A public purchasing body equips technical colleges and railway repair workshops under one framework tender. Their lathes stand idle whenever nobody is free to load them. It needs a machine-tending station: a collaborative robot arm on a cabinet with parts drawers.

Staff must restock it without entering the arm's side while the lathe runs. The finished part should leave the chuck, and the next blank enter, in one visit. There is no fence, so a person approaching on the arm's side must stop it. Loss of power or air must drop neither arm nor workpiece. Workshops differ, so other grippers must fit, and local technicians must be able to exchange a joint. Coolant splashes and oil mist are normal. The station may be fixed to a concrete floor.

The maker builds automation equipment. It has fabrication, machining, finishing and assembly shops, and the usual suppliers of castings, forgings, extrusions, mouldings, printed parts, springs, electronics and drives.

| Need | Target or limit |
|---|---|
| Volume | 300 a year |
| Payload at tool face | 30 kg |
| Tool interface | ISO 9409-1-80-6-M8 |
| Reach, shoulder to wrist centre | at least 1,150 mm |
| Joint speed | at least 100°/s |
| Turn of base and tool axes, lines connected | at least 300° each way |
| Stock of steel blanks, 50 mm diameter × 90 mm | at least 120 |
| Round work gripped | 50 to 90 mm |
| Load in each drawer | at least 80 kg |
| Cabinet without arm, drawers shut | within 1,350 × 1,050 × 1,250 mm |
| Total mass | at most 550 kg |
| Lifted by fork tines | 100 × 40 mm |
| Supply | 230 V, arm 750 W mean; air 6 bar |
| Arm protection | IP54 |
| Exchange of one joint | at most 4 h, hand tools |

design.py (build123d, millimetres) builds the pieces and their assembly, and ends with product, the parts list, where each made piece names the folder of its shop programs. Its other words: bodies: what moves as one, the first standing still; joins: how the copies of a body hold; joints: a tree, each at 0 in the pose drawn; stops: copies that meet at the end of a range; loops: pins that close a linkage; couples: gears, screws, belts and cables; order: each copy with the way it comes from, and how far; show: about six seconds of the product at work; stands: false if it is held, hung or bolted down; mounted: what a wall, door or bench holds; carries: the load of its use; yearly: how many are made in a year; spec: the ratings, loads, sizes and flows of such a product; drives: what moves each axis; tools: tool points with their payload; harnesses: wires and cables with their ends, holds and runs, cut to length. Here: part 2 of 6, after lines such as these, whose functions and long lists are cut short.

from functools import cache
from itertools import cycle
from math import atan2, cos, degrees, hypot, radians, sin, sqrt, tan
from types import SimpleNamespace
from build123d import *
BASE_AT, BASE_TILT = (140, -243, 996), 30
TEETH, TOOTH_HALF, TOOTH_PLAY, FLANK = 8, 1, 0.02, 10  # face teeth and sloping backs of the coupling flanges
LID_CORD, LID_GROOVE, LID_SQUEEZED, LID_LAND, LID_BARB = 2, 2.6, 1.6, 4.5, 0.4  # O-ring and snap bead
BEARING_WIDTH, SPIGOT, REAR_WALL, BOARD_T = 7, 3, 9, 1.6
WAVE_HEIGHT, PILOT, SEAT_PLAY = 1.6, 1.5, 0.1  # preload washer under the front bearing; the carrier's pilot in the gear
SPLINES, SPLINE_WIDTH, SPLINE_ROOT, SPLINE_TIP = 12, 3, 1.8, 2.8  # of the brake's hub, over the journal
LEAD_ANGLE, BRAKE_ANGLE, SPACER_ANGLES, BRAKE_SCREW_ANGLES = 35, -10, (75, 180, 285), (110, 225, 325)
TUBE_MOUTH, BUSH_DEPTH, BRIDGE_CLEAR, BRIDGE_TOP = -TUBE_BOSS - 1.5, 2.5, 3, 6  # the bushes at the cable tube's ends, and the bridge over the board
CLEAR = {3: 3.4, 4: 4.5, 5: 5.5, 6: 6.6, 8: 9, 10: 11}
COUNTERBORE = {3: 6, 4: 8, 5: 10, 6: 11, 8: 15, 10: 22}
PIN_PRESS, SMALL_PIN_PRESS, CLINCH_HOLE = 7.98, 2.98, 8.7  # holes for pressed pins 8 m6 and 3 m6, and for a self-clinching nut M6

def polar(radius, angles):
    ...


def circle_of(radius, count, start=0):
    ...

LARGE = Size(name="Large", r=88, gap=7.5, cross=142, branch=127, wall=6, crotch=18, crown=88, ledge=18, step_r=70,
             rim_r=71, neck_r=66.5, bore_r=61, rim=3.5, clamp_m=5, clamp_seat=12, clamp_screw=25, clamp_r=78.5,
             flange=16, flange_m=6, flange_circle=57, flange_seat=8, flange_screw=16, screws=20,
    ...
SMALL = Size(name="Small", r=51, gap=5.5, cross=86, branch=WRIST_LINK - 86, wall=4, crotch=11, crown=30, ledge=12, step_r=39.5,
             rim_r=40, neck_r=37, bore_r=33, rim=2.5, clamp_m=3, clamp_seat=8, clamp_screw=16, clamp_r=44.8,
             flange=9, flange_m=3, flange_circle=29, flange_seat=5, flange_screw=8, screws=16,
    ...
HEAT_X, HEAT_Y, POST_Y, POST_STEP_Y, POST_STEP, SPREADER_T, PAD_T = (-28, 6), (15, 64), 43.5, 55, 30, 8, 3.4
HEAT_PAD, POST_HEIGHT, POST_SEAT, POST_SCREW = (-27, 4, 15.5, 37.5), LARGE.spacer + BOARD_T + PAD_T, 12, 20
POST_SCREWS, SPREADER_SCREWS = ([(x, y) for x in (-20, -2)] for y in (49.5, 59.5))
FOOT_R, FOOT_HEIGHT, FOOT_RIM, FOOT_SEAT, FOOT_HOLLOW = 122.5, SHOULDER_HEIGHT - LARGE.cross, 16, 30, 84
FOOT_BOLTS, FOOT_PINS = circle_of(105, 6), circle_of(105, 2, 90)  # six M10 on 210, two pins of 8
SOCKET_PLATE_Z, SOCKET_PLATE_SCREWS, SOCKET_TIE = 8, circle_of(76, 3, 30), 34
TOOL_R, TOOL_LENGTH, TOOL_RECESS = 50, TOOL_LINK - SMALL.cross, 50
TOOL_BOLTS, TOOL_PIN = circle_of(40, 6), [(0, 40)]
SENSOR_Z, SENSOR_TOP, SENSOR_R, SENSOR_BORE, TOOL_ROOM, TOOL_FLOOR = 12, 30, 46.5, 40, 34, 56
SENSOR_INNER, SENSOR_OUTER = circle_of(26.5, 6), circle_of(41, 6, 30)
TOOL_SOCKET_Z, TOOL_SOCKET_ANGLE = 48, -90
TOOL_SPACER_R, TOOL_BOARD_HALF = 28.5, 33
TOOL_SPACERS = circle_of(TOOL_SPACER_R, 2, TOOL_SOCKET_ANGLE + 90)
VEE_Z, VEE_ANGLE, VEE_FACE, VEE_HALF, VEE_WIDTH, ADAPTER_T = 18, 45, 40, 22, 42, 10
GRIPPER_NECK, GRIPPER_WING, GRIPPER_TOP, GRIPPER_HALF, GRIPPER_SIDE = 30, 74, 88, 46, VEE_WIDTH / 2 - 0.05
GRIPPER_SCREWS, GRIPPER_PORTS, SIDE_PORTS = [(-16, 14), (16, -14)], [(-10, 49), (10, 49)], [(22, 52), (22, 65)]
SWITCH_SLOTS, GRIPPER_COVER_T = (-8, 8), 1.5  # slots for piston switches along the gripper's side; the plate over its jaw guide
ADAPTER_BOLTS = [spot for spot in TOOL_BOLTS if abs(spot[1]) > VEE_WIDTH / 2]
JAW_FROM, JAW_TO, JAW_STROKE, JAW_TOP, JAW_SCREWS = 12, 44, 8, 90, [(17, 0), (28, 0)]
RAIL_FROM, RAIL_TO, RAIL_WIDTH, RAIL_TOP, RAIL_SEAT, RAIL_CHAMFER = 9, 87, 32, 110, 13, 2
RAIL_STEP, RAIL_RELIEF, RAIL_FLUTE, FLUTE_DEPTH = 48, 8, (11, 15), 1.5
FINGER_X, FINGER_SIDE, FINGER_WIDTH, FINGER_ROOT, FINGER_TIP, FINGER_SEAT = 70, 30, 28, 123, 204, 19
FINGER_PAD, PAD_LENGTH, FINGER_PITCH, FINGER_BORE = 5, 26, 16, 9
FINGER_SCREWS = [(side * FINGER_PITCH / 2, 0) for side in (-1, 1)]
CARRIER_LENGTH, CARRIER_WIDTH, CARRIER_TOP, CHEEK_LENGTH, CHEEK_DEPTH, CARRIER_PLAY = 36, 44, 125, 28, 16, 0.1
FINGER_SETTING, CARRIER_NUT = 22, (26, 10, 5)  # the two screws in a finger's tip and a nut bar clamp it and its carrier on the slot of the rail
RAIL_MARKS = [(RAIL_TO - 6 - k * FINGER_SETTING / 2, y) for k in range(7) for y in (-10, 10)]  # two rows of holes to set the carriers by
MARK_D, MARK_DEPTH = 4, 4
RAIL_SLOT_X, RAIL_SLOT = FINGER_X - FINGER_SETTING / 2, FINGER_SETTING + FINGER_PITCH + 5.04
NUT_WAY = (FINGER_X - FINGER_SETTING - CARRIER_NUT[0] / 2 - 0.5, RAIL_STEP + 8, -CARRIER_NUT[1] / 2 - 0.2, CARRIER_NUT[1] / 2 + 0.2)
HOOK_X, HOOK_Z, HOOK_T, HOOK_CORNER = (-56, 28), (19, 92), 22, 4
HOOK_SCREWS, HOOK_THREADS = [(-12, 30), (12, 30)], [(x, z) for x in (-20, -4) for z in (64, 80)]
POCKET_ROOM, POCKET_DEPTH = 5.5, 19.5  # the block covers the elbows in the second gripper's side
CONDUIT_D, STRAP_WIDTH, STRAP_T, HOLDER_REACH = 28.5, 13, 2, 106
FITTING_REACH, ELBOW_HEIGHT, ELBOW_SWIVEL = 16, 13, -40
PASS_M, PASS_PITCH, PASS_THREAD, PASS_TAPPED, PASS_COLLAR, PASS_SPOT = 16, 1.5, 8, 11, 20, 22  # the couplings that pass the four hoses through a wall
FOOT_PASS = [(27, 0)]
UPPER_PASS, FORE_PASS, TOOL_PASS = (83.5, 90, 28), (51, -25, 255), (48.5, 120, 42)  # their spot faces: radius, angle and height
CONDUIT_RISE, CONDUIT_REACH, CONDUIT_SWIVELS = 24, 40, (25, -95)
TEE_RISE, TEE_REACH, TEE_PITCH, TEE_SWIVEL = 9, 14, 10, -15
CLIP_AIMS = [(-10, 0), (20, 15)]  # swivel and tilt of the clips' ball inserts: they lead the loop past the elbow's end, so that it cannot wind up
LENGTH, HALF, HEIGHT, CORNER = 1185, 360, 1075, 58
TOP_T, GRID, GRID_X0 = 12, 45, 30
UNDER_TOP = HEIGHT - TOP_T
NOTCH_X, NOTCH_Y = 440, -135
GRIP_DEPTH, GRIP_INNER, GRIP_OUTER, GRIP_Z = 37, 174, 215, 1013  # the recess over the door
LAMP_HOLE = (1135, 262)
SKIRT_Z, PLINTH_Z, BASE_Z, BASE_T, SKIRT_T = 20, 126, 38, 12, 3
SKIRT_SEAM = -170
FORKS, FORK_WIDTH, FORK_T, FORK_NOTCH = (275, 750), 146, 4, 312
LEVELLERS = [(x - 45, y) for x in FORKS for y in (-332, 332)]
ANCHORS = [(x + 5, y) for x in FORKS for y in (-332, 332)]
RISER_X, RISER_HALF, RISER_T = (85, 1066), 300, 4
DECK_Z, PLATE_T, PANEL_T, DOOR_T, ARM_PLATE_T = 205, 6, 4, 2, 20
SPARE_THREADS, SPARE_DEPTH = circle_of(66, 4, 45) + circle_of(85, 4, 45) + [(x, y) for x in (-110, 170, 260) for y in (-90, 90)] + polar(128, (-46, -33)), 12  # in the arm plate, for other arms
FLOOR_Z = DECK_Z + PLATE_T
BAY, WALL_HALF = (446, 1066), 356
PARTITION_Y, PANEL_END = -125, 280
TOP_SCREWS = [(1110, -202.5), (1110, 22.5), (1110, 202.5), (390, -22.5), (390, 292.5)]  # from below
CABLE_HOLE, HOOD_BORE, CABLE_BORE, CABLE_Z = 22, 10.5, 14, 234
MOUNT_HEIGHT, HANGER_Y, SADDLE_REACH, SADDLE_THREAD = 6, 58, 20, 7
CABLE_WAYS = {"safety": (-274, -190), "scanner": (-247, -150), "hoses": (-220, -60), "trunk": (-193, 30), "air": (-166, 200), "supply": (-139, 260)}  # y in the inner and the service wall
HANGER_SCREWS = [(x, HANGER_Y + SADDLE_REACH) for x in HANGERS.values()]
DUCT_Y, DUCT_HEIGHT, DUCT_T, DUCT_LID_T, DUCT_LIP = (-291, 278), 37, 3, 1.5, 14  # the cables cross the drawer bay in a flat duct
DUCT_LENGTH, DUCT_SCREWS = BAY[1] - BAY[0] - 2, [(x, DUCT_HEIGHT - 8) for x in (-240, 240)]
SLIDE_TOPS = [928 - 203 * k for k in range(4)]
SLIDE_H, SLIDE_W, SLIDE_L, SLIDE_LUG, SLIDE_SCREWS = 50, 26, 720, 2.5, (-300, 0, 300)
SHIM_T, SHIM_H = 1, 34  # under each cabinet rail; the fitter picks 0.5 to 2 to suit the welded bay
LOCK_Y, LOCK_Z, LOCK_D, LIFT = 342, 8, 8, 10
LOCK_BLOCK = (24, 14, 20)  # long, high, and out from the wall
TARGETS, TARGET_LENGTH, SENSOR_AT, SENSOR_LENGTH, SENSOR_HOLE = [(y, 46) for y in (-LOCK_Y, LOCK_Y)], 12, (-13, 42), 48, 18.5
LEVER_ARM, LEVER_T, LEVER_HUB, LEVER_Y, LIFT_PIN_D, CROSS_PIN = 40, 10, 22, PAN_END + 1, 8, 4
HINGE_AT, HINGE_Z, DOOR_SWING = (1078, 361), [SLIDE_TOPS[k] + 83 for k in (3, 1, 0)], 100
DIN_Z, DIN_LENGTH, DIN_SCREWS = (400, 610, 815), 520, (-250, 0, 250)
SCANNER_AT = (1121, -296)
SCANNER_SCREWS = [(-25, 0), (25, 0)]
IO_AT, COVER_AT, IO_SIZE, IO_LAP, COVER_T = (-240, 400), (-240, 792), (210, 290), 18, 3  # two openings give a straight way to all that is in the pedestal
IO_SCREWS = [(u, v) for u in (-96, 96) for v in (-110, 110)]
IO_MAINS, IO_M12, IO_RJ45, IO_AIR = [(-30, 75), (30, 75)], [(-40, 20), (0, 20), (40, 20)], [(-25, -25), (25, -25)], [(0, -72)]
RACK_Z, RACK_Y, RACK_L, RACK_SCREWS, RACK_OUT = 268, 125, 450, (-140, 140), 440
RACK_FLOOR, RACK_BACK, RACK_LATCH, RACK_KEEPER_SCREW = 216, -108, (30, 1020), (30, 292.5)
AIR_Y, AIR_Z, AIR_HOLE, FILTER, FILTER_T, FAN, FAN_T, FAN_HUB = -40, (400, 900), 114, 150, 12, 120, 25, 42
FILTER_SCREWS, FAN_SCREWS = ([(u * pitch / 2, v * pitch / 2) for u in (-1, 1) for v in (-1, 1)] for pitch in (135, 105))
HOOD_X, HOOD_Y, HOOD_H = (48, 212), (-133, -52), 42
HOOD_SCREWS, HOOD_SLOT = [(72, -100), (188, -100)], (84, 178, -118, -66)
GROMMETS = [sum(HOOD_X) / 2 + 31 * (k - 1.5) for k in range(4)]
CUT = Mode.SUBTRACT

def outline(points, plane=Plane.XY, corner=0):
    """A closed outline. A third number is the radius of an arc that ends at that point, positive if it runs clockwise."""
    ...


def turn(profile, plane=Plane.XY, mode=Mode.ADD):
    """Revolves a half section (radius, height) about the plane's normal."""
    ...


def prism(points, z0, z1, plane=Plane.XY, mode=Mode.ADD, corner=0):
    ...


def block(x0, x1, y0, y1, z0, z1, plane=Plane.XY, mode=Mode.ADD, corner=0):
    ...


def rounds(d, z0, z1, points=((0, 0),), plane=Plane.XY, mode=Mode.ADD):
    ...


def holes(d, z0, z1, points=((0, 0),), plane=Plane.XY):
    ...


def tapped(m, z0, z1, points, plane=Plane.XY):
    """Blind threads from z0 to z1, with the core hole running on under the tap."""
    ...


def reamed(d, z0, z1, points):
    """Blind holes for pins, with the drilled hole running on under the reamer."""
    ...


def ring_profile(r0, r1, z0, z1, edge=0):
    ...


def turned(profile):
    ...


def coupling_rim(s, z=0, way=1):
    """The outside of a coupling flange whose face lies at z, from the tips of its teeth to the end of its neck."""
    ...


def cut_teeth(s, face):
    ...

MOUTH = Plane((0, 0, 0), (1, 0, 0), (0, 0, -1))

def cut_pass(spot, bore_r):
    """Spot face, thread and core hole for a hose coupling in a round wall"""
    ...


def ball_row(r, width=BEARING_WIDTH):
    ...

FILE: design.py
def bearing_inner(s):
    ring = ring_profile(s.journal / 2, s.journal / 2 + 1.9, 0, BEARING_WIDTH, 0.3)
    return turned([*ring[:4], *ball_row(s.journal / 2 + 1.9), *ring[4:]])


def bearing_outer(s):
    inner, outer = s.journal / 2 + 1.95, s.journal / 2 + 6
    return turned([(inner, 0.4), (outer - 2, 0.4), (outer - 2, 0), (outer - 0.3, 0), (outer, 0.3), (outer, BEARING_WIDTH - 0.3), (outer - 0.3, BEARING_WIDTH),
                   (outer - 2, BEARING_WIDTH), (outer - 2, BEARING_WIDTH - 0.4), (inner, BEARING_WIDTH - 0.4), *ball_row(inner)[::-1]])


def wave_washer(s):
    """Three waves, at their working height."""
    rise = (WAVE_HEIGHT - s.wave) / 2
    edges = [Edge.make_spline([(*polar(s.journal / 2 + r, [a])[0], rise + rise * cos(radians(3 * a))) for a in range(0, 360, 10)], periodic=True) for r in (3.2, 5.8)]
    with BuildPart() as washer:
        extrude(Face.make_surface_from_curves(*edges), s.wave, dir=(0, 0, 1))
    return washer.part


def brake_body(s):
    hub, disc, z = s.journal / 2 + 4, s.brake_r - 7, s.brake_z
    with BuildPart() as brake:
        turn([(hub, z), (s.brake_r, z), (s.brake_r, s.brake_top), (hub, s.brake_top), (hub, z + 5.2), (disc, z + 5.2), (disc, z + 2), (hub, z + 2)])
        holes(CLEAR[3], z, s.brake_top, s.brake_holes)
        holes(s.lead_d + 1, z, s.brake_top, s.lead_hole)
    return brake.part


def spline(s, z0, z1, play=0, mode=Mode.ADD):
    with BuildSketch(Plane.XY.offset(z0)) as section:
        with PolarLocations(s.journal / 2 + SPLINE_TIP, SPLINES):
            Rectangle(2 * SPLINE_TIP, SPLINE_WIDTH + 2 * play)
        Circle(s.journal / 2 + SPLINE_TIP + play, mode=Mode.INTERSECT)
        Circle(s.journal / 2 + SPLINE_ROOT + play)
    extrude(section.sketch, z1 - z0, mode=mode)


def brake_hub(s):
    """Pressed on as far as the rear bearing's inner ring."""
    front, back = s.rear_z + BEARING_WIDTH, s.brake_z + 10
    with BuildPart() as hub:
        spline(s, front, back)
        holes(s.journal - 0.03, front, back)
    return hub.part


def brake_disc(s):
    """Floats along the hub's splines, and so finds the middle of its gap."""
    front, back = s.brake_z + 2.1, s.brake_z + 5.1
    with BuildPart() as disc:
        rounds(2 * s.brake_r - 15, front, back)
        spline(s, front, back, 0.03, CUT)
    return disc.part


def motor_encoder_ring(s):
    """Sits on the shaft's end face; its track stands round the output's ring."""
    bore, z, track = s.journal / 2 + 0.03, s.shaft_end, s.motor_ring - 2.7
    return turned([(bore, z - 3.5), (bore + 2, z - 3.5), (bore + 2, z), (s.motor_ring, z), (s.motor_ring, s.ring_top), (track, s.ring_top), (track, z + 1.2), (bore - 1.4, z + 1.2), (bore - 1.4, z), (bore, z)])


def output_encoder_ring(s):
    return turned(ring_profile(s.tube / 2 - 0.485, s.output_ring, s.ring_z, s.ring_top))


def board_notches(s):
    """Round notches in the board's edge, for the leads of motor and brake: centre and diameter."""
    return [(polar(s.board_r + 3, [LEAD_ANGLE])[0], 12 if s is SMALL else 16), (polar(s.board_r + 2, [BRAKE_ANGLE])[0], 8)]


def board_plugs(s):
    """The sockets stand toward the branch: bus through the joint, bus along the link, motor, brake."""
    return dict(zip(("J1", "J2", "J3", "J4"), ((23, 0), (19.5, -17.6), (20.5, 16.8), (31.2, -1)) if s is SMALL else ((38, 0), (31, -26), (30.5, 26.6), (48, -2))))


def bus_pins(rail, count):
    """The nets of a bus plug, from pin 1; the motors' rail and its return have so many contacts each."""
    return [rail] * count + ["+24V_SAFE", "BUS_A"] + ["GND"] * count + ["+24V", "BUS_B"]


SOCKET_BUS, ARM_BUS, WRIST_BUS, TOOL_BUS = bus_pins("+48V", 2), bus_pins("+48V", 3), bus_pins("+48V_WRIST", 2), ["+24V", "GND", "BUS_A", "BUS_B"]


def drive_board(s):
    with BuildPart() as board:
        turn(ring_profile(s.board_hole, s.board_r, 0, BOARD_T))
        holes(3.2, 0, BOARD_T, s.spacer_holes)
        if s is not SMALL:
            x, y = board_plugs(s)["J3"]
            holes(3, 0, BOARD_T, [(x + 2.3, y + side * 10.9) for side in (-1, 1)])  # for the pegs of the Mega-Fit socket
        for centre, d in board_notches(s):
            holes(d, 0, BOARD_T, [centre])
    return board.part


def make_heat_post():
    """Stands on the motor carrier, and reaches past the board's edge."""
    with BuildPart() as post:
        block(*HEAT_X, POST_Y, HEAT_Y[1], 0, POST_HEIGHT, corner=3)
        block(*HEAT_X, POST_Y, POST_STEP_Y, POST_STEP, POST_HEIGHT, mode=CUT)
        holes(CLEAR[4], 0, POST_SEAT, POST_SCREWS)
        holes(COUNTERBORE[4], POST_SEAT, POST_STEP, POST_SCREWS)
        tapped(4, POST_HEIGHT, POST_HEIGHT - 10, SPREADER_SCREWS)
    return post.part


def make_heat_spreader():
    with BuildPart() as spreader:
        block(*HEAT_X, *HEAT_Y, 0, SPREADER_T, corner=3)
        holes(CLEAR[4], 0, SPREADER_T, SPREADER_SCREWS)
    return spreader.part


def make_gap_pad():
    """As it lies squeezed over the transistors and shunts, and on the copper between them."""
    with BuildPart() as pad:
        block(*HEAT_PAD, 0, PAD_T)
    return pad.part


def tie_tongue(s, root, tie):
    """The bus is tied to it on the axis, or in a wrist's narrow bore at one side, which leaves the other to the hoses; the tie lies in a groove of its back."""
    wall, face = -s.bush / 2, s.bus_x - s.bundle / 2
    back = [(face - 3, tie + 4), (face - 3, tie + 1.5), (face - 2, tie + 1.5), (face - 2, tie - 1.5), (face - 3.5, tie - 1.5)]
    prism([(wall - 0.2, root - 1), (face, tie - 3), (face, tie + 3), (face - 1, tie + 4), *back, (wall - 3.2, root - 1)], -3, 3, Plane.XZ)


def bush_bore(s, top):
    r = s.bush / 2 - 0.1
    turn([(0, -BUSH_DEPTH), (r, -BUSH_DEPTH), (r, top - 1), (r + 1, top, 1), (0, top)], mode=CUT)


def cable_bridge(s):
    """Stands on two of the board's screws. Its bush reaches through the board, and keeps wires and hoses off the cable tube's turning mouth."""
    with BuildPart() as bridge:
        rounds(s.bush + 2.4, -BUSH_DEPTH, BRIDGE_CLEAR)
        rounds(s.bush + 7, BRIDGE_CLEAR, BRIDGE_TOP)
        for angle in SPACER_ANGLES[1:]:
            block(0, s.spacer_r, -3, 3, BRIDGE_CLEAR, BRIDGE_TOP, Plane.XY.rotated((0, 0, angle)))
        rounds(7, 0, BRIDGE_TOP, s.spacer_holes[1:])
        holes(CLEAR[3], 0, BRIDGE_TOP, s.spacer_holes[1:])
        bush_bore(s, BRIDGE_TOP)
        tie_tongue(s, BRIDGE_TOP, s.rear_tie)
    return bridge.part


def cable_anchor(s):
    """Bonded over the collar at the cable tube's front mouth, it turns with the output."""
    with BuildPart() as anchor:
        rounds(s.tube + 7, -1.2, 2)
        holes(s.tube + 4.3, -1.2, 0)
        bush_bore(s, 2)
        tie_tongue(s, 2, s.front_tie)
    return anchor.part


def make_socket_plate():
    with BuildPart() as plate:
        rounds(2 * FOOT_HOLLOW - 1, 0, 4)
        holes(CLEAR[4], 0, 4, SOCKET_PLATE_SCREWS)
        holes(20, 0, 4)
        holes(PASS_M, 0, 4, FOOT_PASS)
    return plate.part


# ======== Sensing tool flange

TOOL_COUPLING_PROFILE = [(SMALL.bore_r, -TOOTH_HALF), *coupling_rim(SMALL)[:-1], (SMALL.neck_r, SENSOR_Z), (SENSOR_BORE / 2 - 0.04, SENSOR_Z), (SENSOR_BORE / 2 - 0.04, SENSOR_Z + 1.5),
                         (SENSOR_BORE / 2 - 0.5, SENSOR_Z + 2), (SENSOR_BORE / 2 - 2, SENSOR_Z + 2), (SENSOR_BORE / 2 - 2, 1.5), (SMALL.bore_r, 1.5)]
TOOL_FLANGE_PROFILE = [(SENSOR_R + 0.5, SMALL.gap), (TOOL_R, SMALL.gap), (TOOL_R, TOOL_LENGTH - 1), (TOOL_R - 1, TOOL_LENGTH), (TOOL_RECESS / 2 + 0.5, TOOL_LENGTH),
                       (TOOL_RECESS / 2, TOOL_LENGTH - 0.5), (TOOL_RECESS / 2, TOOL_LENGTH - 6), (0, TOOL_LENGTH - 6), (0, TOOL_FLOOR), (TOOL_ROOM, TOOL_FLOOR),
                       (TOOL_ROOM, SENSOR_TOP), (SENSOR_R + 0.03, SENSOR_TOP), (SENSOR_R + 0.03, SMALL.gap + 0.5)]
TOOL_SOCKET = Plane((*polar(TOOL_R - 2, [TOOL_SOCKET_ANGLE])[0], TOOL_SOCKET_Z), (0, 0, 1), (*polar(1, [TOOL_SOCKET_ANGLE])[0], 0))


def make_tool_coupling():
    with BuildPart() as part:
        turn(TOOL_COUPLING_PROFILE)
        cut_teeth(SMALL, MOUTH)
        holes(CLEAR[5], 0, SENSOR_Z, SENSOR_INNER)
        holes(COUNTERBORE[5], 0, 6, SENSOR_INNER)
    return part.part


def make_tool_flange():
    with BuildPart() as part:
        turn(TOOL_FLANGE_PROFILE)
        tapped(8, TOOL_LENGTH, TOOL_LENGTH - 13, TOOL_BOLTS)
        reamed(8, TOOL_LENGTH, TOOL_LENGTH - 8, TOOL_PIN)
        tapped(4, SENSOR_TOP, SENSOR_TOP + 9.5, SENSOR_OUTER)
        tapped(3, TOOL_FLOOR, TOOL_FLOOR + 7, TOOL_SPACERS)
        cut_pass(TOOL_PASS, TOOL_ROOM)
        holes(8, -16, 0, plane=TOOL_SOCKET)
        holes(12, 0, 3, plane=TOOL_SOCKET)
    return part.part


def make_force_sensor():
    with BuildPart() as sensor:
        turn([(SENSOR_BORE / 2, SENSOR_Z + 0.5), (SENSOR_BORE / 2 + 0.5, SENSOR_Z), (33, SENSOR_Z), (33, SENSOR_Z + 6), (SENSOR_R - 0.02, SENSOR_Z + 6), (SENSOR_R - 0.02, SENSOR_TOP - 0.5),
              (SENSOR_R - 0.5, SENSOR_TOP), (SENSOR_BORE / 2, SENSOR_TOP)])
        holes(5, SENSOR_Z, SENSOR_Z + 11, SENSOR_INNER)
        holes(CLEAR[4], SENSOR_Z, SENSOR_TOP, SENSOR_OUTER)
    return sensor.part


TOOL_PLUGS = {"J1": (0, 0), "J2": (10.5, 0), "J3": (-10.5, 0)}
TOOL_NETS, SENSOR_NETS = ["AI1", "AI0", "DI1", "DI0", "+24V_TOOL", "DO1", "DO0", "GND"], ["+3V3", "GND", "SCK", "MISO", "MOSI", "CS"]


def make_tool_board():
    with BuildPart() as board:
        block(-16, 16, -TOOL_BOARD_HALF, TOOL_BOARD_HALF, 0, BOARD_T, corner=15)
        holes(3.2, 0, BOARD_T, circle_of(TOOL_SPACER_R, 2, 90))
    return board.part


# ======== Double gripper

VEE_FACES = [Plane(Rot(0, 0, a) * Pos(0, 0, VEE_Z) * Rot(0, VEE_ANGLE, 0) * Pos(0, 0, VEE_FACE)) for a in (0, 180)]
VEE_OUTER, VEE_INNER = (VEE_FACES[0].from_local_coords((x, 0, 0)) for x in (VEE_HALF, -VEE_HALF))
ADAPTER_SPIGOT = [(0, -4), (TOOL_RECESS / 2 - 0.55, -4), (TOOL_RECESS / 2 - 0.05, -3.5), (TOOL_RECESS / 2 - 0.05, 0)]


def make_vee_adapter():
    with BuildPart() as adapter:
        turn([*ADAPTER_SPIGOT, (TOOL_R, 0), (TOOL_R, ADAPTER_T), (0, ADAPTER_T)])
        side = [(VEE_OUTER.X, ADAPTER_T), (VEE_OUTER.X, VEE_OUTER.Z), (VEE_INNER.X, VEE_INNER.Z)]
        prism(side + [(-x, z) for x, z in side[::-1]], -VEE_WIDTH / 2, VEE_WIDTH / 2, Plane.XZ)
        holes(CLEAR[8], 0, ADAPTER_T, ADAPTER_BOLTS)
        holes(PIN_PRESS, 0, ADAPTER_T, TOOL_PIN)
        for face in VEE_FACES:
            tapped(5, 0, -11.5, GRIPPER_SCREWS, face)
        holes(CLEAR[6], -VEE_WIDTH / 2, VEE_WIDTH / 2, HOOK_SCREWS, Plane.XZ)
        holes(COUNTERBORE[6], -VEE_WIDTH / 2, 7 - VEE_WIDTH / 2, HOOK_SCREWS, Plane.XZ)
    return adapter.part


def on_block(x, z):
    """A spot on the second gripper's side, as it lies on the hook block."""
    spot = VEE_FACES[1].from_local_coords((x, 0, z - VEE_FACE))
    return spot.X, spot.Z


HOOK_SLOPE = [on_block(GRIPPER_NECK, z) for z in (SIDE_PORTS[1][1] + 8, SIDE_PORTS[0][1] - 8)]
HOOK_OUTLINE = [(-20, HOOK_Z[0]), (HOOK_X[1], HOOK_Z[0]), (HOOK_X[1], HOOK_Z[1]), (HOOK_X[0], HOOK_Z[1]), *HOOK_SLOPE]
HOOK_POCKET = [on_block(x, z) for xs, z in (((SIDE_PORTS[0][0] - POCKET_ROOM, GRIPPER_HALF), SIDE_PORTS[0][1] - POCKET_ROOM),
                                            ((GRIPPER_HALF, SIDE_PORTS[1][0] - POCKET_ROOM), SIDE_PORTS[1][1] + POCKET_ROOM)) for x in xs]


def make_hook_block():
    """Takes the optional drawer hook on its four threads."""
    with BuildPart() as part:
        prism(HOOK_OUTLINE, 0, HOOK_T, corner=HOOK_CORNER)
        prism(HOOK_POCKET, 0, POCKET_DEPTH, mode=CUT, corner=POCKET_ROOM)
        tapped(6, 0, 12, HOOK_SCREWS)
        tapped(5, HOOK_T, HOOK_T - 10, HOOK_THREADS)
    return part.part


def jaw_section(play, top):
    side = [(8.5 + play, GRIPPER_TOP - 11 - play), (8.5 + play, GRIPPER_TOP - 5 + play), (6.5 + play, GRIPPER_TOP - 5 + play), (6.5 + play, top)]
    return side + [(-y, z) for y, z in side[::-1]]


def make_gripper_body():
    with BuildPart() as body:
        side = [(GRIPPER_NECK, VEE_FACE), (GRIPPER_NECK, GRIPPER_WING - 4), (GRIPPER_NECK + 4, GRIPPER_WING), (GRIPPER_HALF, GRIPPER_WING), (GRIPPER_HALF, GRIPPER_TOP)]
        prism(side + [(-x, z) for x, z in side[::-1]], -GRIPPER_SIDE, GRIPPER_SIDE, Plane.XZ)
        for a in (0, 180):
            prism(jaw_section(0.04, GRIPPER_TOP), JAW_FROM - JAW_STROKE - 0.02, JAW_TO + 0.02, Plane.YZ.rotated((0, 0, a)), CUT)
        for x in SWITCH_SLOTS:
            block(x - 1.5, x + 1.5, -GRIPPER_SIDE, 3 - GRIPPER_SIDE, VEE_FACE, GRIPPER_WING, mode=CUT)
        holes(CLEAR[5], VEE_FACE, GRIPPER_TOP, GRIPPER_SCREWS)
        holes(9.5, VEE_FACE + 20, GRIPPER_TOP, GRIPPER_SCREWS)
        holes(5, GRIPPER_NECK - 5, GRIPPER_NECK, GRIPPER_PORTS, Plane.YZ)
        holes(5, -GRIPPER_SIDE, 5 - GRIPPER_SIDE, SIDE_PORTS, Plane.XZ)
    return body.part


def make_gripper_cover():
    with BuildPart() as cover:
        block(-GRIPPER_HALF, GRIPPER_HALF, -GRIPPER_SIDE, GRIPPER_SIDE, 0, GRIPPER_COVER_T)
        for a in (0, 180):
            block(JAW_FROM - JAW_STROKE - 0.5, JAW_TO + 0.5, -7, 7, 0, GRIPPER_COVER_T, Plane.XY.rotated((0, 0, a)), CUT)
        holes(9.5, 0, GRIPPER_COVER_T, GRIPPER_SCREWS)
    return cover.part


def make_gripper_jaw():
    with BuildPart() as jaw:
        prism(jaw_section(0, JAW_TOP), JAW_FROM, JAW_TO, Plane.YZ)
        holes(5, JAW_TOP - 9, JAW_TOP, JAW_SCREWS)
    return jaw.part


def make_jaw_rail():
    height, half = RAIL_TOP - JAW_TOP, RAIL_WIDTH / 2
    with BuildPart() as rail:
        block(RAIL_FROM, RAIL_TO, -half, half, 0, height, corner=3)
        chamfer(rail.faces().sort_by(Axis.Z)[-1].edges(), RAIL_CHAMFER)
        for y in (-half, half - FLUTE_DEPTH):
            block(RAIL_FROM, RAIL_TO, y, y + FLUTE_DEPTH, *RAIL_FLUTE, mode=CUT)
        holes(CLEAR[5], 0, RAIL_SEAT, JAW_SCREWS)
        holes(COUNTERBORE[5], RAIL_SEAT, height, JAW_SCREWS)
        holes(MARK_D, height - MARK_DEPTH, height, RAIL_MARKS)
        block(RAIL_STEP, RAIL_TO, -half, half, 0, RAIL_RELIEF, mode=CUT)
        block(*NUT_WAY, 0, RAIL_RELIEF, mode=CUT, corner=3.2)
        with BuildSketch():
            with Locations((RAIL_SLOT_X, 0)):
                SlotOverall(RAIL_SLOT, CLEAR[5])
        extrude(amount=height, mode=CUT)
    return rail.part


def make_carrier_nut():
    length, width, t = CARRIER_NUT
    with BuildPart() as bar:
        block(-length / 2, length / 2, -width / 2, width / 2, 0, t, corner=3)
        holes(5, 0, t, FINGER_SCREWS)
    return bar.part


def make_finger_carrier():
    """A saddle: its cheeks straddle the rail, and a groove in its top keeps the finger square."""
    length, width, top = CARRIER_LENGTH / 2, CARRIER_WIDTH / 2, CARRIER_TOP - RAIL_TOP
    with BuildPart() as part:
        block(-length, length, -width, width, 0, top, corner=3)
        block(-CHEEK_LENGTH / 2, CHEEK_LENGTH / 2, -width, width, -CHEEK_DEPTH, 0, corner=3)
        for across, z0, z1 in ((RAIL_WIDTH, -CHEEK_DEPTH, 0), (FINGER_WIDTH, FINGER_ROOT - RAIL_TOP, top)):
            block(-length, length, -across / 2 - CARRIER_PLAY, across / 2 + CARRIER_PLAY, z0, z1, mode=CUT)
        holes(CLEAR[5], 0, top, FINGER_SCREWS)
    return part.part


FINGER_GROOVE = (-FINGER_SIDE / 2 - FINGER_PAD - 17, 0), 40, 22  # the hollow that centres a round part: centre, diameter, length


def make_finger():
    height, half, width = FINGER_TIP - FINGER_ROOT, FINGER_SIDE / 2, FINGER_WIDTH / 2
    with BuildPart() as finger:
        block(-half, half, -width, width, 0, height)
        block(-half - FINGER_PAD, -half, -width, width, height - PAD_LENGTH, height)
        holes(CLEAR[5], 0, height, FINGER_SCREWS)
        holes(FINGER_BORE, FINGER_SEAT, height, FINGER_SCREWS)
        holes(FINGER_GROOVE[1], height - FINGER_GROOVE[2], height, [FINGER_GROOVE[0]])
    return finger.part


def strap(r):
    return turned(ring_profile(r, r + STRAP_T, -STRAP_WIDTH / 2, STRAP_WIDTH / 2))


CLIP_BORES = [Plane(Pos(HOLDER_REACH, 0, 0) * Rot(swivel, 0, 0) * Rot(0, tilt, 0)) for swivel, tilt in CLIP_AIMS]


def conduit_clip(r, bore):
    with BuildPart() as clip:
        block(r - 9, r + 5, -26, 26, -10, 10, corner=4)
        block(r + 3, HOLDER_REACH - 24, -9, 9, -8, 8)
        block(HOLDER_REACH - 26, HOLDER_REACH - 20, -25, 25, -12, 12, corner=2)
        block(HOLDER_REACH - 22, HOLDER_REACH + 20, -20, 20, -10, 10, corner=4)
        block(HOLDER_REACH + 18, HOLDER_REACH + 30, -17, 17, -7, 7, corner=2)  # the catch of its lid
        block(HOLDER_REACH + 21, HOLDER_REACH + 26, -6, 6, -7, 7, mode=CUT)
        holes(2 * r, -20, 20)
        holes(2 * (r + STRAP_T), -STRAP_WIDTH / 2, STRAP_WIDTH / 2)
        holes(CONDUIT_D, -20, 20, plane=bore)
    return clip.part


# ======== Standard parts


def hexagon(af):
    return circle_of(af / sqrt(3), 6)


def shank(m, length):
    tip = min(0.12 * m, 0.6)
    return [(0, -length), (m / 2 - tip, -length), (m / 2, tip - length), (m / 2, 0)]


@cache
def cap_screw(m, length):
    head, key = {3: (5.5, 2.5), 4: (7, 3), 5: (8.5, 4), 6: (10, 5), 8: (13, 6), 10: (16, 8)}[m]
    with BuildPart() as screw:
        turn([*shank(m, length), (head / 2, 0), (head / 2, 0.9 * m), (0.45 * head, m), (0, m)])
        prism(hexagon(key), 0.45 * m, m, mode=CUT)
    return screw.part


@cache
def button_screw(m, length):
    head, height, key = {3: (5.7, 1.65, 2), 4: (7.6, 2.2, 2.5), 5: (9.5, 2.75, 3), 6: (10.5, 3.3, 4), 8: (14, 4.4, 5)}[m]
    with BuildPart() as screw:
        turn([*shank(m, length), (head / 2, 0), (head / 2, 0.15 * height), (0.45 * head, 0.4 * height), (0.25 * head, height), (0, height)])
        prism(hexagon(key), 0.35 * height, height, mode=CUT)
    return screw.part


def make_guide_screw():
    with BuildPart() as screw:
        turn([*shank(6, 9.5), (3.99, 0), (3.99, 6), (6.5, 6), (6.5, 11), (6, 11.5), (0, 11.5)])
        prism(hexagon(4), 8, 11.5, mode=CUT)
    return screw.part


def make_leveller():
    with BuildPart() as bolt:
        turn([*shank(12, 80), (0, 0)])
        prism(hexagon(18), 0, 7.5)
    return bolt.part


def nut(m, af, height):
    with BuildPart() as part:
        prism(hexagon(af), 0, height)
        holes(m, 0, height)
    return part.part


def make_clinch_nut():
    return turned([(3, -0.9), (CLINCH_HOLE / 2, -0.9), (CLINCH_HOLE / 2, 0), (5.5, 0), (5.5, 4), (3, 4)])


def make_earth_stud():
    """The ring terminal lies on its bare flange, clear of the coating."""
    return turned([(0, 0), (7, 0), (7, 1), (2.7, 1), (2.7, 2), (3, 2), (3, 15.4), (2.4, 16), (0, 16)])


def make_spring_pin():
    with BuildPart() as pin:
        turn([(1.2, -20), (1.6, -20), (CROSS_PIN / 2, -19.25), (CROSS_PIN / 2, -0.75), (1.6, 0), (1.2, 0)])
        block(-0.24, 0.24, -CROSS_PIN, 0, -20, 0, mode=CUT)
    return pin.part


def dowel(d, length):
    return turned([(0, 0), (d / 2 - 0.6, 0), (d / 2, 0.6), (d / 2, length - 0.6), (d / 2 - 0.6, length), (0, length)])


def spacer(length, m=3, af=5.5, stud=6, thread=5.5):
    with BuildPart() as part:
        prism(hexagon(af), 0, length)
        rounds(m, -stud, 0)
        holes(m, length - thread, length)
    return part.part


def panel_socket(thread, depth, collar, nose, reach):
    """A round socket or fitting that screws into a plate whose face is z = 0."""
    return turned([(0, -depth), (thread / 2, -depth), (thread / 2, 0), (collar / 2, 0), (collar / 2, reach / 3), (nose / 2, reach / 3), (nose / 2, reach), (nose / 2 - 1, reach), (nose / 2 - 1, reach / 2), (0, reach / 2)])

ELBOW_MOUTH = Plane((FITTING_REACH, 0, ELBOW_HEIGHT), (0, 1, 0), (1, 0, 0))


def elbow_fitting():
    with BuildPart() as fitting:
        turn([(0, -4), (2.5, -4), (2.5, 0), (5, 0), (5, 5), (4, 5), (4, ELBOW_HEIGHT - 5), (5, ELBOW_HEIGHT - 5), (5, ELBOW_HEIGHT + 5), (4, ELBOW_HEIGHT + 6), (0, ELBOW_HEIGHT + 6)])
        rounds(9, -FITTING_REACH, 0, plane=ELBOW_MOUTH)
        holes(4.2, -8, 0, plane=ELBOW_MOUTH)
    return fitting.part


def pass_stud(height):
    turn([*shank(PASS_M, PASS_THREAD), (PASS_COLLAR / 2, 0), (PASS_COLLAR / 2, height), (0, height)])


def hose_coupling():
    with BuildPart() as part:
        pass_stud(2)
        prism(hexagon(17), 2, FITTING_REACH)
    return part.part


CONDUIT_MOUTH = Plane((CONDUIT_REACH, 0, CONDUIT_RISE), (0, 1, 0), (1, 0, 0))
TEE_MOUTHS = [Plane((x, side * TEE_REACH, TEE_RISE), (1, 0, 0), (0, side, 0)) for side in (1, -1) for x in (TEE_PITCH / 2, -TEE_PITCH / 2)]


def conduit_elbow():
    r = CONDUIT_D / 2
    with BuildPart() as elbow:
        pass_stud(CONDUIT_RISE)
        turn([(0, -CONDUIT_REACH - 13), (r - 8, -CONDUIT_REACH - 13), (r, -CONDUIT_REACH - 5, -8), (r, -24), (r + 3, -21), (r + 3, -1), (r + 2, 0), (0, 0)], CONDUIT_MOUTH)
    return elbow.part


def hose_tee():
    with BuildPart() as tee:
        pass_stud(TEE_RISE - 5)
        block(-TEE_PITCH, TEE_PITCH, -TEE_PITCH, TEE_PITCH, TEE_RISE - 5, TEE_RISE + 5, corner=2)
        for mouth in TEE_MOUTHS:
            rounds(9, -TEE_REACH / 2, 0, plane=mouth)
            holes(4.2, -8, 0, plane=mouth)
    return tee.part


def base_socket():
    """The leads are tied to the tongue on its back"""
    with BuildPart() as socket:
        add(panel_socket(20, 8, 27, 23, 21))
        block(-LARGE.bundle / 2 - 2, -LARGE.bundle / 2, -3, 3, -SOCKET_TIE - 4, -8)
    return socket.part


def o_ring(r, cord=LID_CORD, squeezed=LID_SQUEEZED):
    with BuildPart() as ring:
        with BuildSketch(Plane.XZ):
            with Locations((r + squeezed / 2, 0)):
                Circle(cord / 2)
        revolve(axis=Axis.Z)
    return ring.part


# ======== Cabinet: welded plinth and frame


def bent(points, t, plane=Plane.XY, radius=None):
    """The section of a bent sheet: one face runs through the points, and the metal lies on its left."""
    line, radius = [Vector(*p) for p in points], radius or t
    left = [Vector(a.Y - b.Y, b.X - a.X).normalized() for a, b in zip(line, line[1:])]
    other = [p + (m + n) * (t / (1 + m.dot(n))) for p, m, n in zip(line, [left[0], *left], [*left, left[-1]])]
    with BuildSketch(plane) as section:
        add(outline([(p.X, p.Y) for p in line + other[::-1]]))
        for k in range(1, len(line) - 1):
            outside = left[k - 1].cross(left[k]).Z > 0
            for corner, r in ((line[k], radius + t * outside), (other[k], radius + t * (not outside))):
                fillet(section.vertices().sort_by_distance(corner)[0], r)
    return section.sketch


def fold(points, t, z0, z1, plane=Plane.XY, radius=None):
    extrude(bent(points, t, plane.offset(z0), radius), z1 - z0, dir=plane.z_dir)


def footprint(inset):
    x, y, cut = LENGTH - inset, HALF - inset, CORNER - inset * (2 - sqrt(2))
    return [(inset, -y), (x - cut, -y), (x, cut - y), (x, y - cut), (x - cut, y), (inset, y)]


def slope(y):
    return BASE_AT[2] + (y - BASE_AT[1]) * tan(radians(BASE_TILT))


CORNERS = footprint(0)
BASE_TOP, COVER_Z = BASE_Z + BASE_T, PLINTH_Z - SKIRT_T
SCANNER = Pos(*SCANNER_AT, BASE_TOP) * Rot(0, 0, -45)
SCANNER_OUTLINE = [(46, -32), (46, 32), (30, 46), (-30, 46), (-44, 30), (-44, -30), (-30, -46), (30, -46)]


def make_base_plate():
    with BuildPart() as plate:
        prism(footprint(SKIRT_T), 0, BASE_T, corner=5)
        for x0, x1 in ((380, 645), (855, 1040)):
            block(x0, x1, -250, 250, 0, BASE_T, mode=CUT, corner=20)
        holes(12, 0, BASE_T, LEVELLERS)
        holes(19, 0, BASE_T, ANCHORS)
        holes(CLEAR[6], -BASE_TOP, 0, SCANNER_SCREWS, Plane(SCANNER))
    return plate.part


def skirt(points):
    with BuildPart() as part:
        fold(points, SKIRT_T, SKIRT_Z, PLINTH_Z)
        for x in FORKS:
            block(x - FORK_WIDTH / 2, x + FORK_WIDTH / 2, -HALF - 1, HALF + 1, BASE_TOP, PLINTH_Z, mode=CUT)
        block(LENGTH - CORNER - 8, LENGTH + 1, -HALF - 1, CORNER - HALF + 8, BASE_TOP, PLINTH_Z - 10, mode=CUT)  # window for the scanner's display
        block(LENGTH - 9, LENGTH + 1, CORNER - HALF + 5, CORNER - HALF + 8, BASE_TOP, PLINTH_Z, mode=CUT)  # frees the strip over it for bending
    return part.part


def make_robot_side_skirt():
    return skirt([(0, HALF - SKIRT_T), *CORNERS[:3], (LENGTH, SKIRT_SEAM)])


def make_operator_side_skirt():
    return skirt([(LENGTH, SKIRT_SEAM + 1), *CORNERS[3:]])


def plate(width, height, t):
    with BuildPart() as part:
        block(-width / 2, width / 2, 0, height, 0, t)
    return part.part


def make_fork_wall():
    return plate(2 * (HALF - SKIRT_T) - 1, COVER_Z - BASE_TOP, FORK_T)


def make_plinth_cover():
    with BuildPart() as cover:
        prism(footprint(SKIRT_T), 0, SKIRT_T, corner=5)
        for x in FORKS:
            for y0, y1 in ((-HALF, -FORK_NOTCH), (FORK_NOTCH, HALF)):
                block(x - FORK_WIDTH / 2, x + FORK_WIDTH / 2, y0, y1, 0, SKIRT_T, mode=CUT)
        block(BAY[1], LENGTH, -HALF, SCANNER_AT[1] + 85, 0, SKIRT_T, mode=CUT)  # room for the scanner and the bends of its leads
    return cover.part


def make_riser():
    half = (RISER_X[1] - RISER_X[0]) / 2
    with BuildPart() as riser:
        fold([(-half, -0.3), (-half, -RISER_HALF), (half, -RISER_HALF), (half, -0.3)], RISER_T, 0, DECK_Z - PLINTH_Z)
    return riser.part


def make_deck():
    with BuildPart() as deck:
        block(PANEL_T, BAY[1] + PLATE_T, -WALL_HALF, WALL_HALF, 0, PLATE_T, corner=5)
    return deck.part


def make_duct_side():
    with BuildPart() as side:
        block(-DUCT_LENGTH / 2, DUCT_LENGTH / 2, 0, DUCT_HEIGHT, -DUCT_T, 0)
        holes(4, -DUCT_T, 0, DUCT_SCREWS)
    return side.part


DUCT_FACES = [Plane((0, y, 0), (-side, 0, 0), (0, side, 0)) for y, side in zip(DUCT_Y, (-1, 1))]
DUCT_TOP = DUCT_HEIGHT + DUCT_LID_T


def make_duct_lid():
    """It hangs on its screws, with its bends clear of the sides' edges."""
    front, back = DUCT_Y
    with BuildPart() as part:
        fold([(front, DUCT_HEIGHT - DUCT_LIP), (front, DUCT_TOP), (back, DUCT_TOP), (back, DUCT_HEIGHT - DUCT_LIP)], DUCT_LID_T, -DUCT_LENGTH / 2, DUCT_LENGTH / 2, Plane.YZ)
        for face in DUCT_FACES:
            holes(CLEAR[4], 0, DUCT_LID_T, DUCT_SCREWS, face)
    return part.part


WALL_SLIDE_HOLES = [(y, z - SLIDE_H / 2) for z in SLIDE_TOPS for y in SLIDE_SCREWS]
WALL_PIN_HOLES = [(y, z + LOCK_Z) for z in SLIDE_TOPS for y in (-LOCK_Y, LOCK_Y)]
CABLE_HOLES = [[(ends[side], CABLE_Z) for ends in CABLE_WAYS.values()] for side in (0, 1)]
SENSOR_HOLES = [(y, z + SENSOR_AT[1]) for z in SLIDE_TOPS for y in (-LOCK_Y, LOCK_Y)]
DIN_HOLES = [(y, z) for z in DIN_Z for y in DIN_SCREWS]
HINGE_HOLES = [z + dz for z in HINGE_Z for dz in (-15, 15)]
RACK_HOLES = [(RACK_Y + y, RACK_Z - SLIDE_H / 2) for y in RACK_SCREWS]
WALL_OUT, HINGE_REACH, WALL_BEND, WALL_FLANGE = BAY[1] + PLATE_T, 28, 8, 74
SERVICE_THREADS = DIN_HOLES + [(HINGE_AT[1] - HINGE_REACH, z) for z in HINGE_HOLES]


def wall_holes(x, side):
    for d, spots in ((CLEAR[6], WALL_SLIDE_HOLES), (PIN_PRESS, WALL_PIN_HOLES), (CABLE_HOLE, CABLE_HOLES[side])):
        holes(d, x, x + PLATE_T, spots, Plane.YZ)


def make_inner_wall():
    with BuildPart() as wall:
        fold([(BAY[0], FLOOR_Z), (BAY[0], UNDER_TOP), (BAY[0] - WALL_FLANGE, UNDER_TOP)], PLATE_T, -WALL_HALF, -PARTITION_Y - 7, Plane.XZ, WALL_BEND)
        block(NOTCH_X, BAY[0], -WALL_HALF, PARTITION_Y + 7, FLOOR_Z, UNDER_TOP - 22)
        block(NOTCH_X, BAY[0], -WALL_HALF, PARTITION_Y, FLOOR_Z, UNDER_TOP)
        wall_holes(NOTCH_X, 0)
        holes(CLEAR[6], NOTCH_X, BAY[0], RACK_HOLES, Plane.YZ)
        holes(CLEAR[8], UNDER_TOP - PLATE_T, UNDER_TOP, TOP_SCREWS[3:])
    return wall.part


def make_service_wall():
    with BuildPart() as wall:
        fold([(BAY[1] + 58, UNDER_TOP), (BAY[1], UNDER_TOP), (BAY[1], FLOOR_Z)], PLATE_T, -WALL_HALF, WALL_HALF, Plane.XZ, WALL_BEND)
        wall_holes(BAY[1], 1)
        holes(SENSOR_HOLE, BAY[1], WALL_OUT, SENSOR_HOLES, Plane.YZ)
        holes(5, BAY[1], WALL_OUT, SERVICE_THREADS, Plane.YZ)
        holes(CLEAR[8], UNDER_TOP - PLATE_T, UNDER_TOP, TOP_SCREWS[:3])
    return wall.part


IO_PLANE, COVER_PLANE, *AIR_PLANES = (Plane((0, *at), (0, -1, 0), (-1, 0, 0)) for at in (IO_AT, COVER_AT, *((AIR_Y, z) for z in AIR_Z)))
PANEL_THREADS = [(IO_PLANE, IO_SCREWS), (COVER_PLANE, IO_SCREWS), (AIR_PLANES[0], FILTER_SCREWS), (AIR_PLANES[1], FILTER_SCREWS + FAN_SCREWS)]


def make_pedestal_panel():
    with BuildPart() as panel:
        fold([(0, PANEL_END), (0, -HALF), (BAY[0], -HALF)], PANEL_T, DECK_Z, UNDER_TOP)
        edge = slope(-WALL_HALF)
        prism([(-HALF - 1, edge), (9 - HALF, edge), (20 - HALF, slope(20 - HALF)), (NOTCH_Y, slope(NOTCH_Y)), (NOTCH_Y, UNDER_TOP), (-HALF - 1, UNDER_TOP)], -1, BAY[0], Plane.YZ, CUT)
        u, v = (side / 2 - IO_LAP for side in IO_SIZE)
        for plane in (IO_PLANE, COVER_PLANE):
            block(-u, u, -v, v, -PANEL_T, 0, plane, CUT, 6)
        for plane in AIR_PLANES:
            holes(AIR_HOLE, -PANEL_T, 0, plane=plane)
        for plane, screws in PANEL_THREADS:
            holes(4, -PANEL_T, 0, screws, plane)
        holes(CLEAR[6], 0, PANEL_T, RACK_HOLES, Plane.YZ)
    return panel.part


def make_air_filter():
    with BuildPart() as cover:
        block(-FILTER / 2, FILTER / 2, -FILTER / 2, FILTER / 2, 0, FILTER_T, corner=6)
        block(-FAN / 2, FAN / 2, -FAN / 2, FAN / 2, 0, FILTER_T - 3, mode=CUT)
        with BuildSketch():
            with GridLocations(FAN / 2 - 1, 11, 2, 11):
                Rectangle(FAN / 2 - 5, 7)
        extrude(amount=FILTER_T, mode=CUT)
        holes(CLEAR[4], 0, FILTER_T, FILTER_SCREWS)
    return cover.part


def make_fan_frame():
    with BuildPart() as case:
        for z in (0, FAN_T - 4):
            block(-FAN / 2, FAN / 2, -FAN / 2, FAN / 2, z, z + 4, corner=6)
        rounds(FAN - 0.4, 0, FAN_T)
        holes(FAN - 4.4, 0, FAN_T)
        for angle in (0, 90):
            block(1 - FAN / 2, FAN / 2 - 1, -2.2, 2.2, 0, 3.4, Plane.XY.rotated((0, 0, angle)))
        rounds(FAN_HUB, 0, 3.4)
        rounds(8, 0, 18)
        holes(4.3, 0, FAN_T, FAN_SCREWS)
    return case.part


def make_fan_rotor():
    with BuildPart() as rotor:
        rounds(FAN_HUB, 3.8, FAN_T - 0.5)
        for k in range(7):
            prism([(-8, 5), (-6.5, 5), (8, FAN_T - 2), (6.5, FAN_T - 2)], FAN_HUB / 2 - 3, FAN / 2 - 4.5, Plane.YZ.rotated((0, 0, 360 * k / 7)))
        holes(8.06, 0, 18.03)
    return rotor.part


def make_partition():
    """Between the pedestal and the controller's room, with a window for the cables"""
    with BuildPart() as part:
        block(PANEL_T, NOTCH_X, FLOOR_Z, UNDER_TOP, 0, PANEL_T)
        block(70, 380, 720, 980, 0, PANEL_T, mode=CUT, corner=30)
    return part.part


def make_arm_plate():
    along = lambda y: (y - BASE_AT[1]) / cos(radians(BASE_TILT))
    with BuildPart() as part:
        block(PANEL_T - BASE_AT[0], NOTCH_X - BASE_AT[0], along(-WALL_HALF), along(NOTCH_Y), -ARM_PLATE_T, 0, corner=6)
        holes(80, -ARM_PLATE_T, 0)
        holes(10, -ARM_PLATE_T, 0, FOOT_BOLTS)
        holes(PIN_PRESS, -ARM_PLATE_T, 0, FOOT_PINS)
        tapped(8, 0, -SPARE_DEPTH, SPARE_THREADS)
    return part.part


TOP_OUTLINE = [(0, NOTCH_Y), (NOTCH_X, NOTCH_Y), (NOTCH_X, -HALF), *CORNERS[1:3], (LENGTH, -GRIP_OUTER), (LENGTH - GRIP_DEPTH, -GRIP_INNER),
               (LENGTH - GRIP_DEPTH, GRIP_INNER), (LENGTH, GRIP_OUTER), *CORNERS[3:]]
TOP_CORNER, TOP_CHAMFER, LAMP_D = 7, 2, 22
TOP_GRID = [(x, y) for x in range(GRID_X0, LENGTH - GRID, GRID) for y in (GRID * (j - 7.5) for j in range(16))
            if (x > NOTCH_X + 12 or y > NOTCH_Y + 12) and not (HOOD_X[0] < x < HOOD_X[1] and y < HOOD_Y[1] + 8)]
# Over the controller the threads are blind, so that no coolant drips on it; next to the walls their flanges close the holes
BLIND_GRID, BLIND_DEPTH = [spot for spot in TOP_GRID if spot[0] < BAY[0] - WALL_FLANGE and spot != RACK_KEEPER_SCREW], 8
OPEN_GRID = [spot for spot in TOP_GRID if spot not in BLIND_GRID]


def perforated(sketch, d, spots):
    return Face(sketch.face().outer_wire(), [Wire.make_circle(d / 2, Plane((x, y, 0))) for x, y in spots])


def make_top_plate():
    with BuildPart() as top:
        extrude(perforated(outline(TOP_OUTLINE, corner=TOP_CORNER), 8, OPEN_GRID), TOP_T, dir=(0, 0, 1))
        chamfer(top.faces().sort_by(Axis.Z)[-1].outer_wire().edges(), TOP_CHAMFER)
        tapped(8, TOP_T, TOP_T - BLIND_DEPTH, BLIND_GRID)
        holes(LAMP_D, 0, TOP_T, [LAMP_HOLE])
        holes(CLEAR[5], 0, TOP_T, HOOD_SCREWS)
        tapped(4, 0, SADDLE_THREAD, HANGER_SCREWS)
        block(*HOOD_SLOT, 0, TOP_T, mode=CUT, corner=12)
    return top.part


HOOD_FACE = Plane((0, HOOD_Y[0], 0), (1, 0, 0), (0, -1, 0))


def make_grommet_hood():
    with BuildPart() as hood:
        for wall, mode in ((0, Mode.ADD), (3, CUT)):
            rise = (HOOD_H - wall) / HOOD_H
            loft([outline([(HOOD_X[0] + wall + a, HOOD_Y[0] + wall), (HOOD_X[1] - wall - a, HOOD_Y[0] + wall), (HOOD_X[1] - wall - a, HOOD_Y[1] - 1.4 * wall - b),
                           (HOOD_X[0] + wall + a, HOOD_Y[1] - 1.4 * wall - b)], Plane.XY.offset(z)).face() for a, b, z in ((0, 0, 0), (14 * rise, 30 * rise, HOOD_H - wall))], mode=mode)
        rounds(13, 0, HOOD_H - 2, HOOD_SCREWS)
        holes(4.2, 0, 17, HOOD_SCREWS)
        holes(CABLE_HOLE, -3, 0, [(x, 20) for x in GROMMETS], HOOD_FACE)
    return hood.part


def grommet(hole, bore, t):
    return turned([(bore / 2, -t - 2), (hole / 2 - 0.5, -t - 2), (hole / 2 + 1, -t), (hole / 2, -t), (hole / 2, 0), (hole / 2 + 2, 0), (hole / 2 + 2, 2), (bore / 2, 2)])


IO_PORTS = [(20, 1.5, IO_MAINS), (16, 1.5, IO_M12), (24, 1.5, IO_RJ45), (20, 1.5, IO_AIR)]
IO_T = 5


def cover_plate(t):
    block(-IO_SIZE[0] / 2, IO_SIZE[0] / 2, -IO_SIZE[1] / 2, IO_SIZE[1] / 2, 0, t, corner=5)
    holes(CLEAR[4], 0, t, IO_SCREWS)


def make_service_cover():
    with BuildPart() as cover:
        cover_plate(COVER_T)
    return cover.part


def make_connection_panel():
    """On the machine's side"""
    with BuildPart() as panel:
        cover_plate(IO_T)
        for thread, _, spots in IO_PORTS:
            holes(thread, 0, IO_T, spots)
    return panel.part


SEAT_OUTLINE = [SCANNER_OUTLINE[0], (46, -22), (33, -22), (33, 22), (46, 22), *SCANNER_OUTLINE[1:]]
DISPLAY = (44, 46, -29, 29, 27, 86)


def make_scanner_seat():
    with BuildPart() as seat:
        prism(SEAT_OUTLINE, 0, 20, corner=6)
        holes(CLEAR[6], 0, 20, SCANNER_SCREWS)
    return seat.part


def make_scanner_body():
    with BuildPart() as body:
        prism(SCANNER_OUTLINE, 20, 88, corner=6)
        block(*DISPLAY, mode=CUT)
        holes(6, 20, 32, SCANNER_SCREWS)
        rounds(6, 88, 90.5, circle_of(48, 4, 45))  # the heads of the window's screws
    return body.part


def make_scanner_display():
    with BuildPart() as display:
        block(*DISPLAY)
        block(45, 46, -17, 17, 33, 63, mode=CUT)
        rounds(22, 45, 45.8, [(0, 50)], Plane.YZ)  # the state lamp
    return display.part


def make_scanner_optics():
    return turned([(0, 88), (43, 88), (43, 102), (35, 106), (43, 150), (0, 150)])


def make_scanner_lid():
    return turned([(0, 150), (44, 150), (44, 160), (41, 163), (0, 163)])


# ======== Drawers


def slide_ridge(z, way):
    return [(3.5, z), (6.5, z + 3 * way), (9.5, z)]


def slide_beam(length, stroke):
    side = [(11, 0), (11, -8), *slide_ridge(-8, -1)[::-1], (1.5, -8), (1.5, 8 - SLIDE_H), *slide_ridge(8 - SLIDE_H, 1), (11, 8 - SLIDE_H), (11, -SLIDE_H)]
    with BuildPart() as beam:
        prism([(-x, z) for x, z in side] + side[::-1], -length / 2, length / 2, Plane.XZ)
        block(-4.5, 4.5, -SLIDE_LUG, SLIDE_LUG, -19, -14)  # end stop
    return beam.part


def slide_rail(length, screws, stroke, spares=()):
    top, bottom = -8.05, 8.05 - SLIDE_H
    with BuildPart() as rail:
        prism([(2, bottom), *slide_ridge(bottom, 1), (SLIDE_W / 2, bottom), (SLIDE_W / 2, top), *slide_ridge(top, -1)[::-1], (2, top)], -length / 2, length / 2, Plane.XZ)
        holes(6, 2, SLIDE_W / 2, [(y, -SLIDE_H / 2) for y in screws], Plane.YZ)
        block(2, 5, -stroke - SLIDE_LUG, stroke + SLIDE_LUG, -19.5, -13.5, mode=CUT)
        if spares:
            holes(8, 2, SLIDE_W / 2, [(y, -SLIDE_H / 2) for y in spares], Plane.YZ)
    return rail.part


def make_slide_shim():
    with BuildPart() as shim:
        block(-WALL_HALF, WALL_HALF, -SHIM_H / 2, SHIM_H / 2, 0, SHIM_T, corner=2)
        holes(CLEAR[6], 0, SHIM_T, [(y, 0) for y in SLIDE_SCREWS])
    return shim.part


def make_lock_block():
    """Welded to the wall and reamed with it, it holds the lock pin to within 3 of the latch bar."""
    length, height, reach = LOCK_BLOCK
    with BuildPart() as part:
        block(-length / 2, length / 2, -height / 2, height / 2, 0, reach)
        holes(PIN_PRESS, 0, reach)
    return part.part
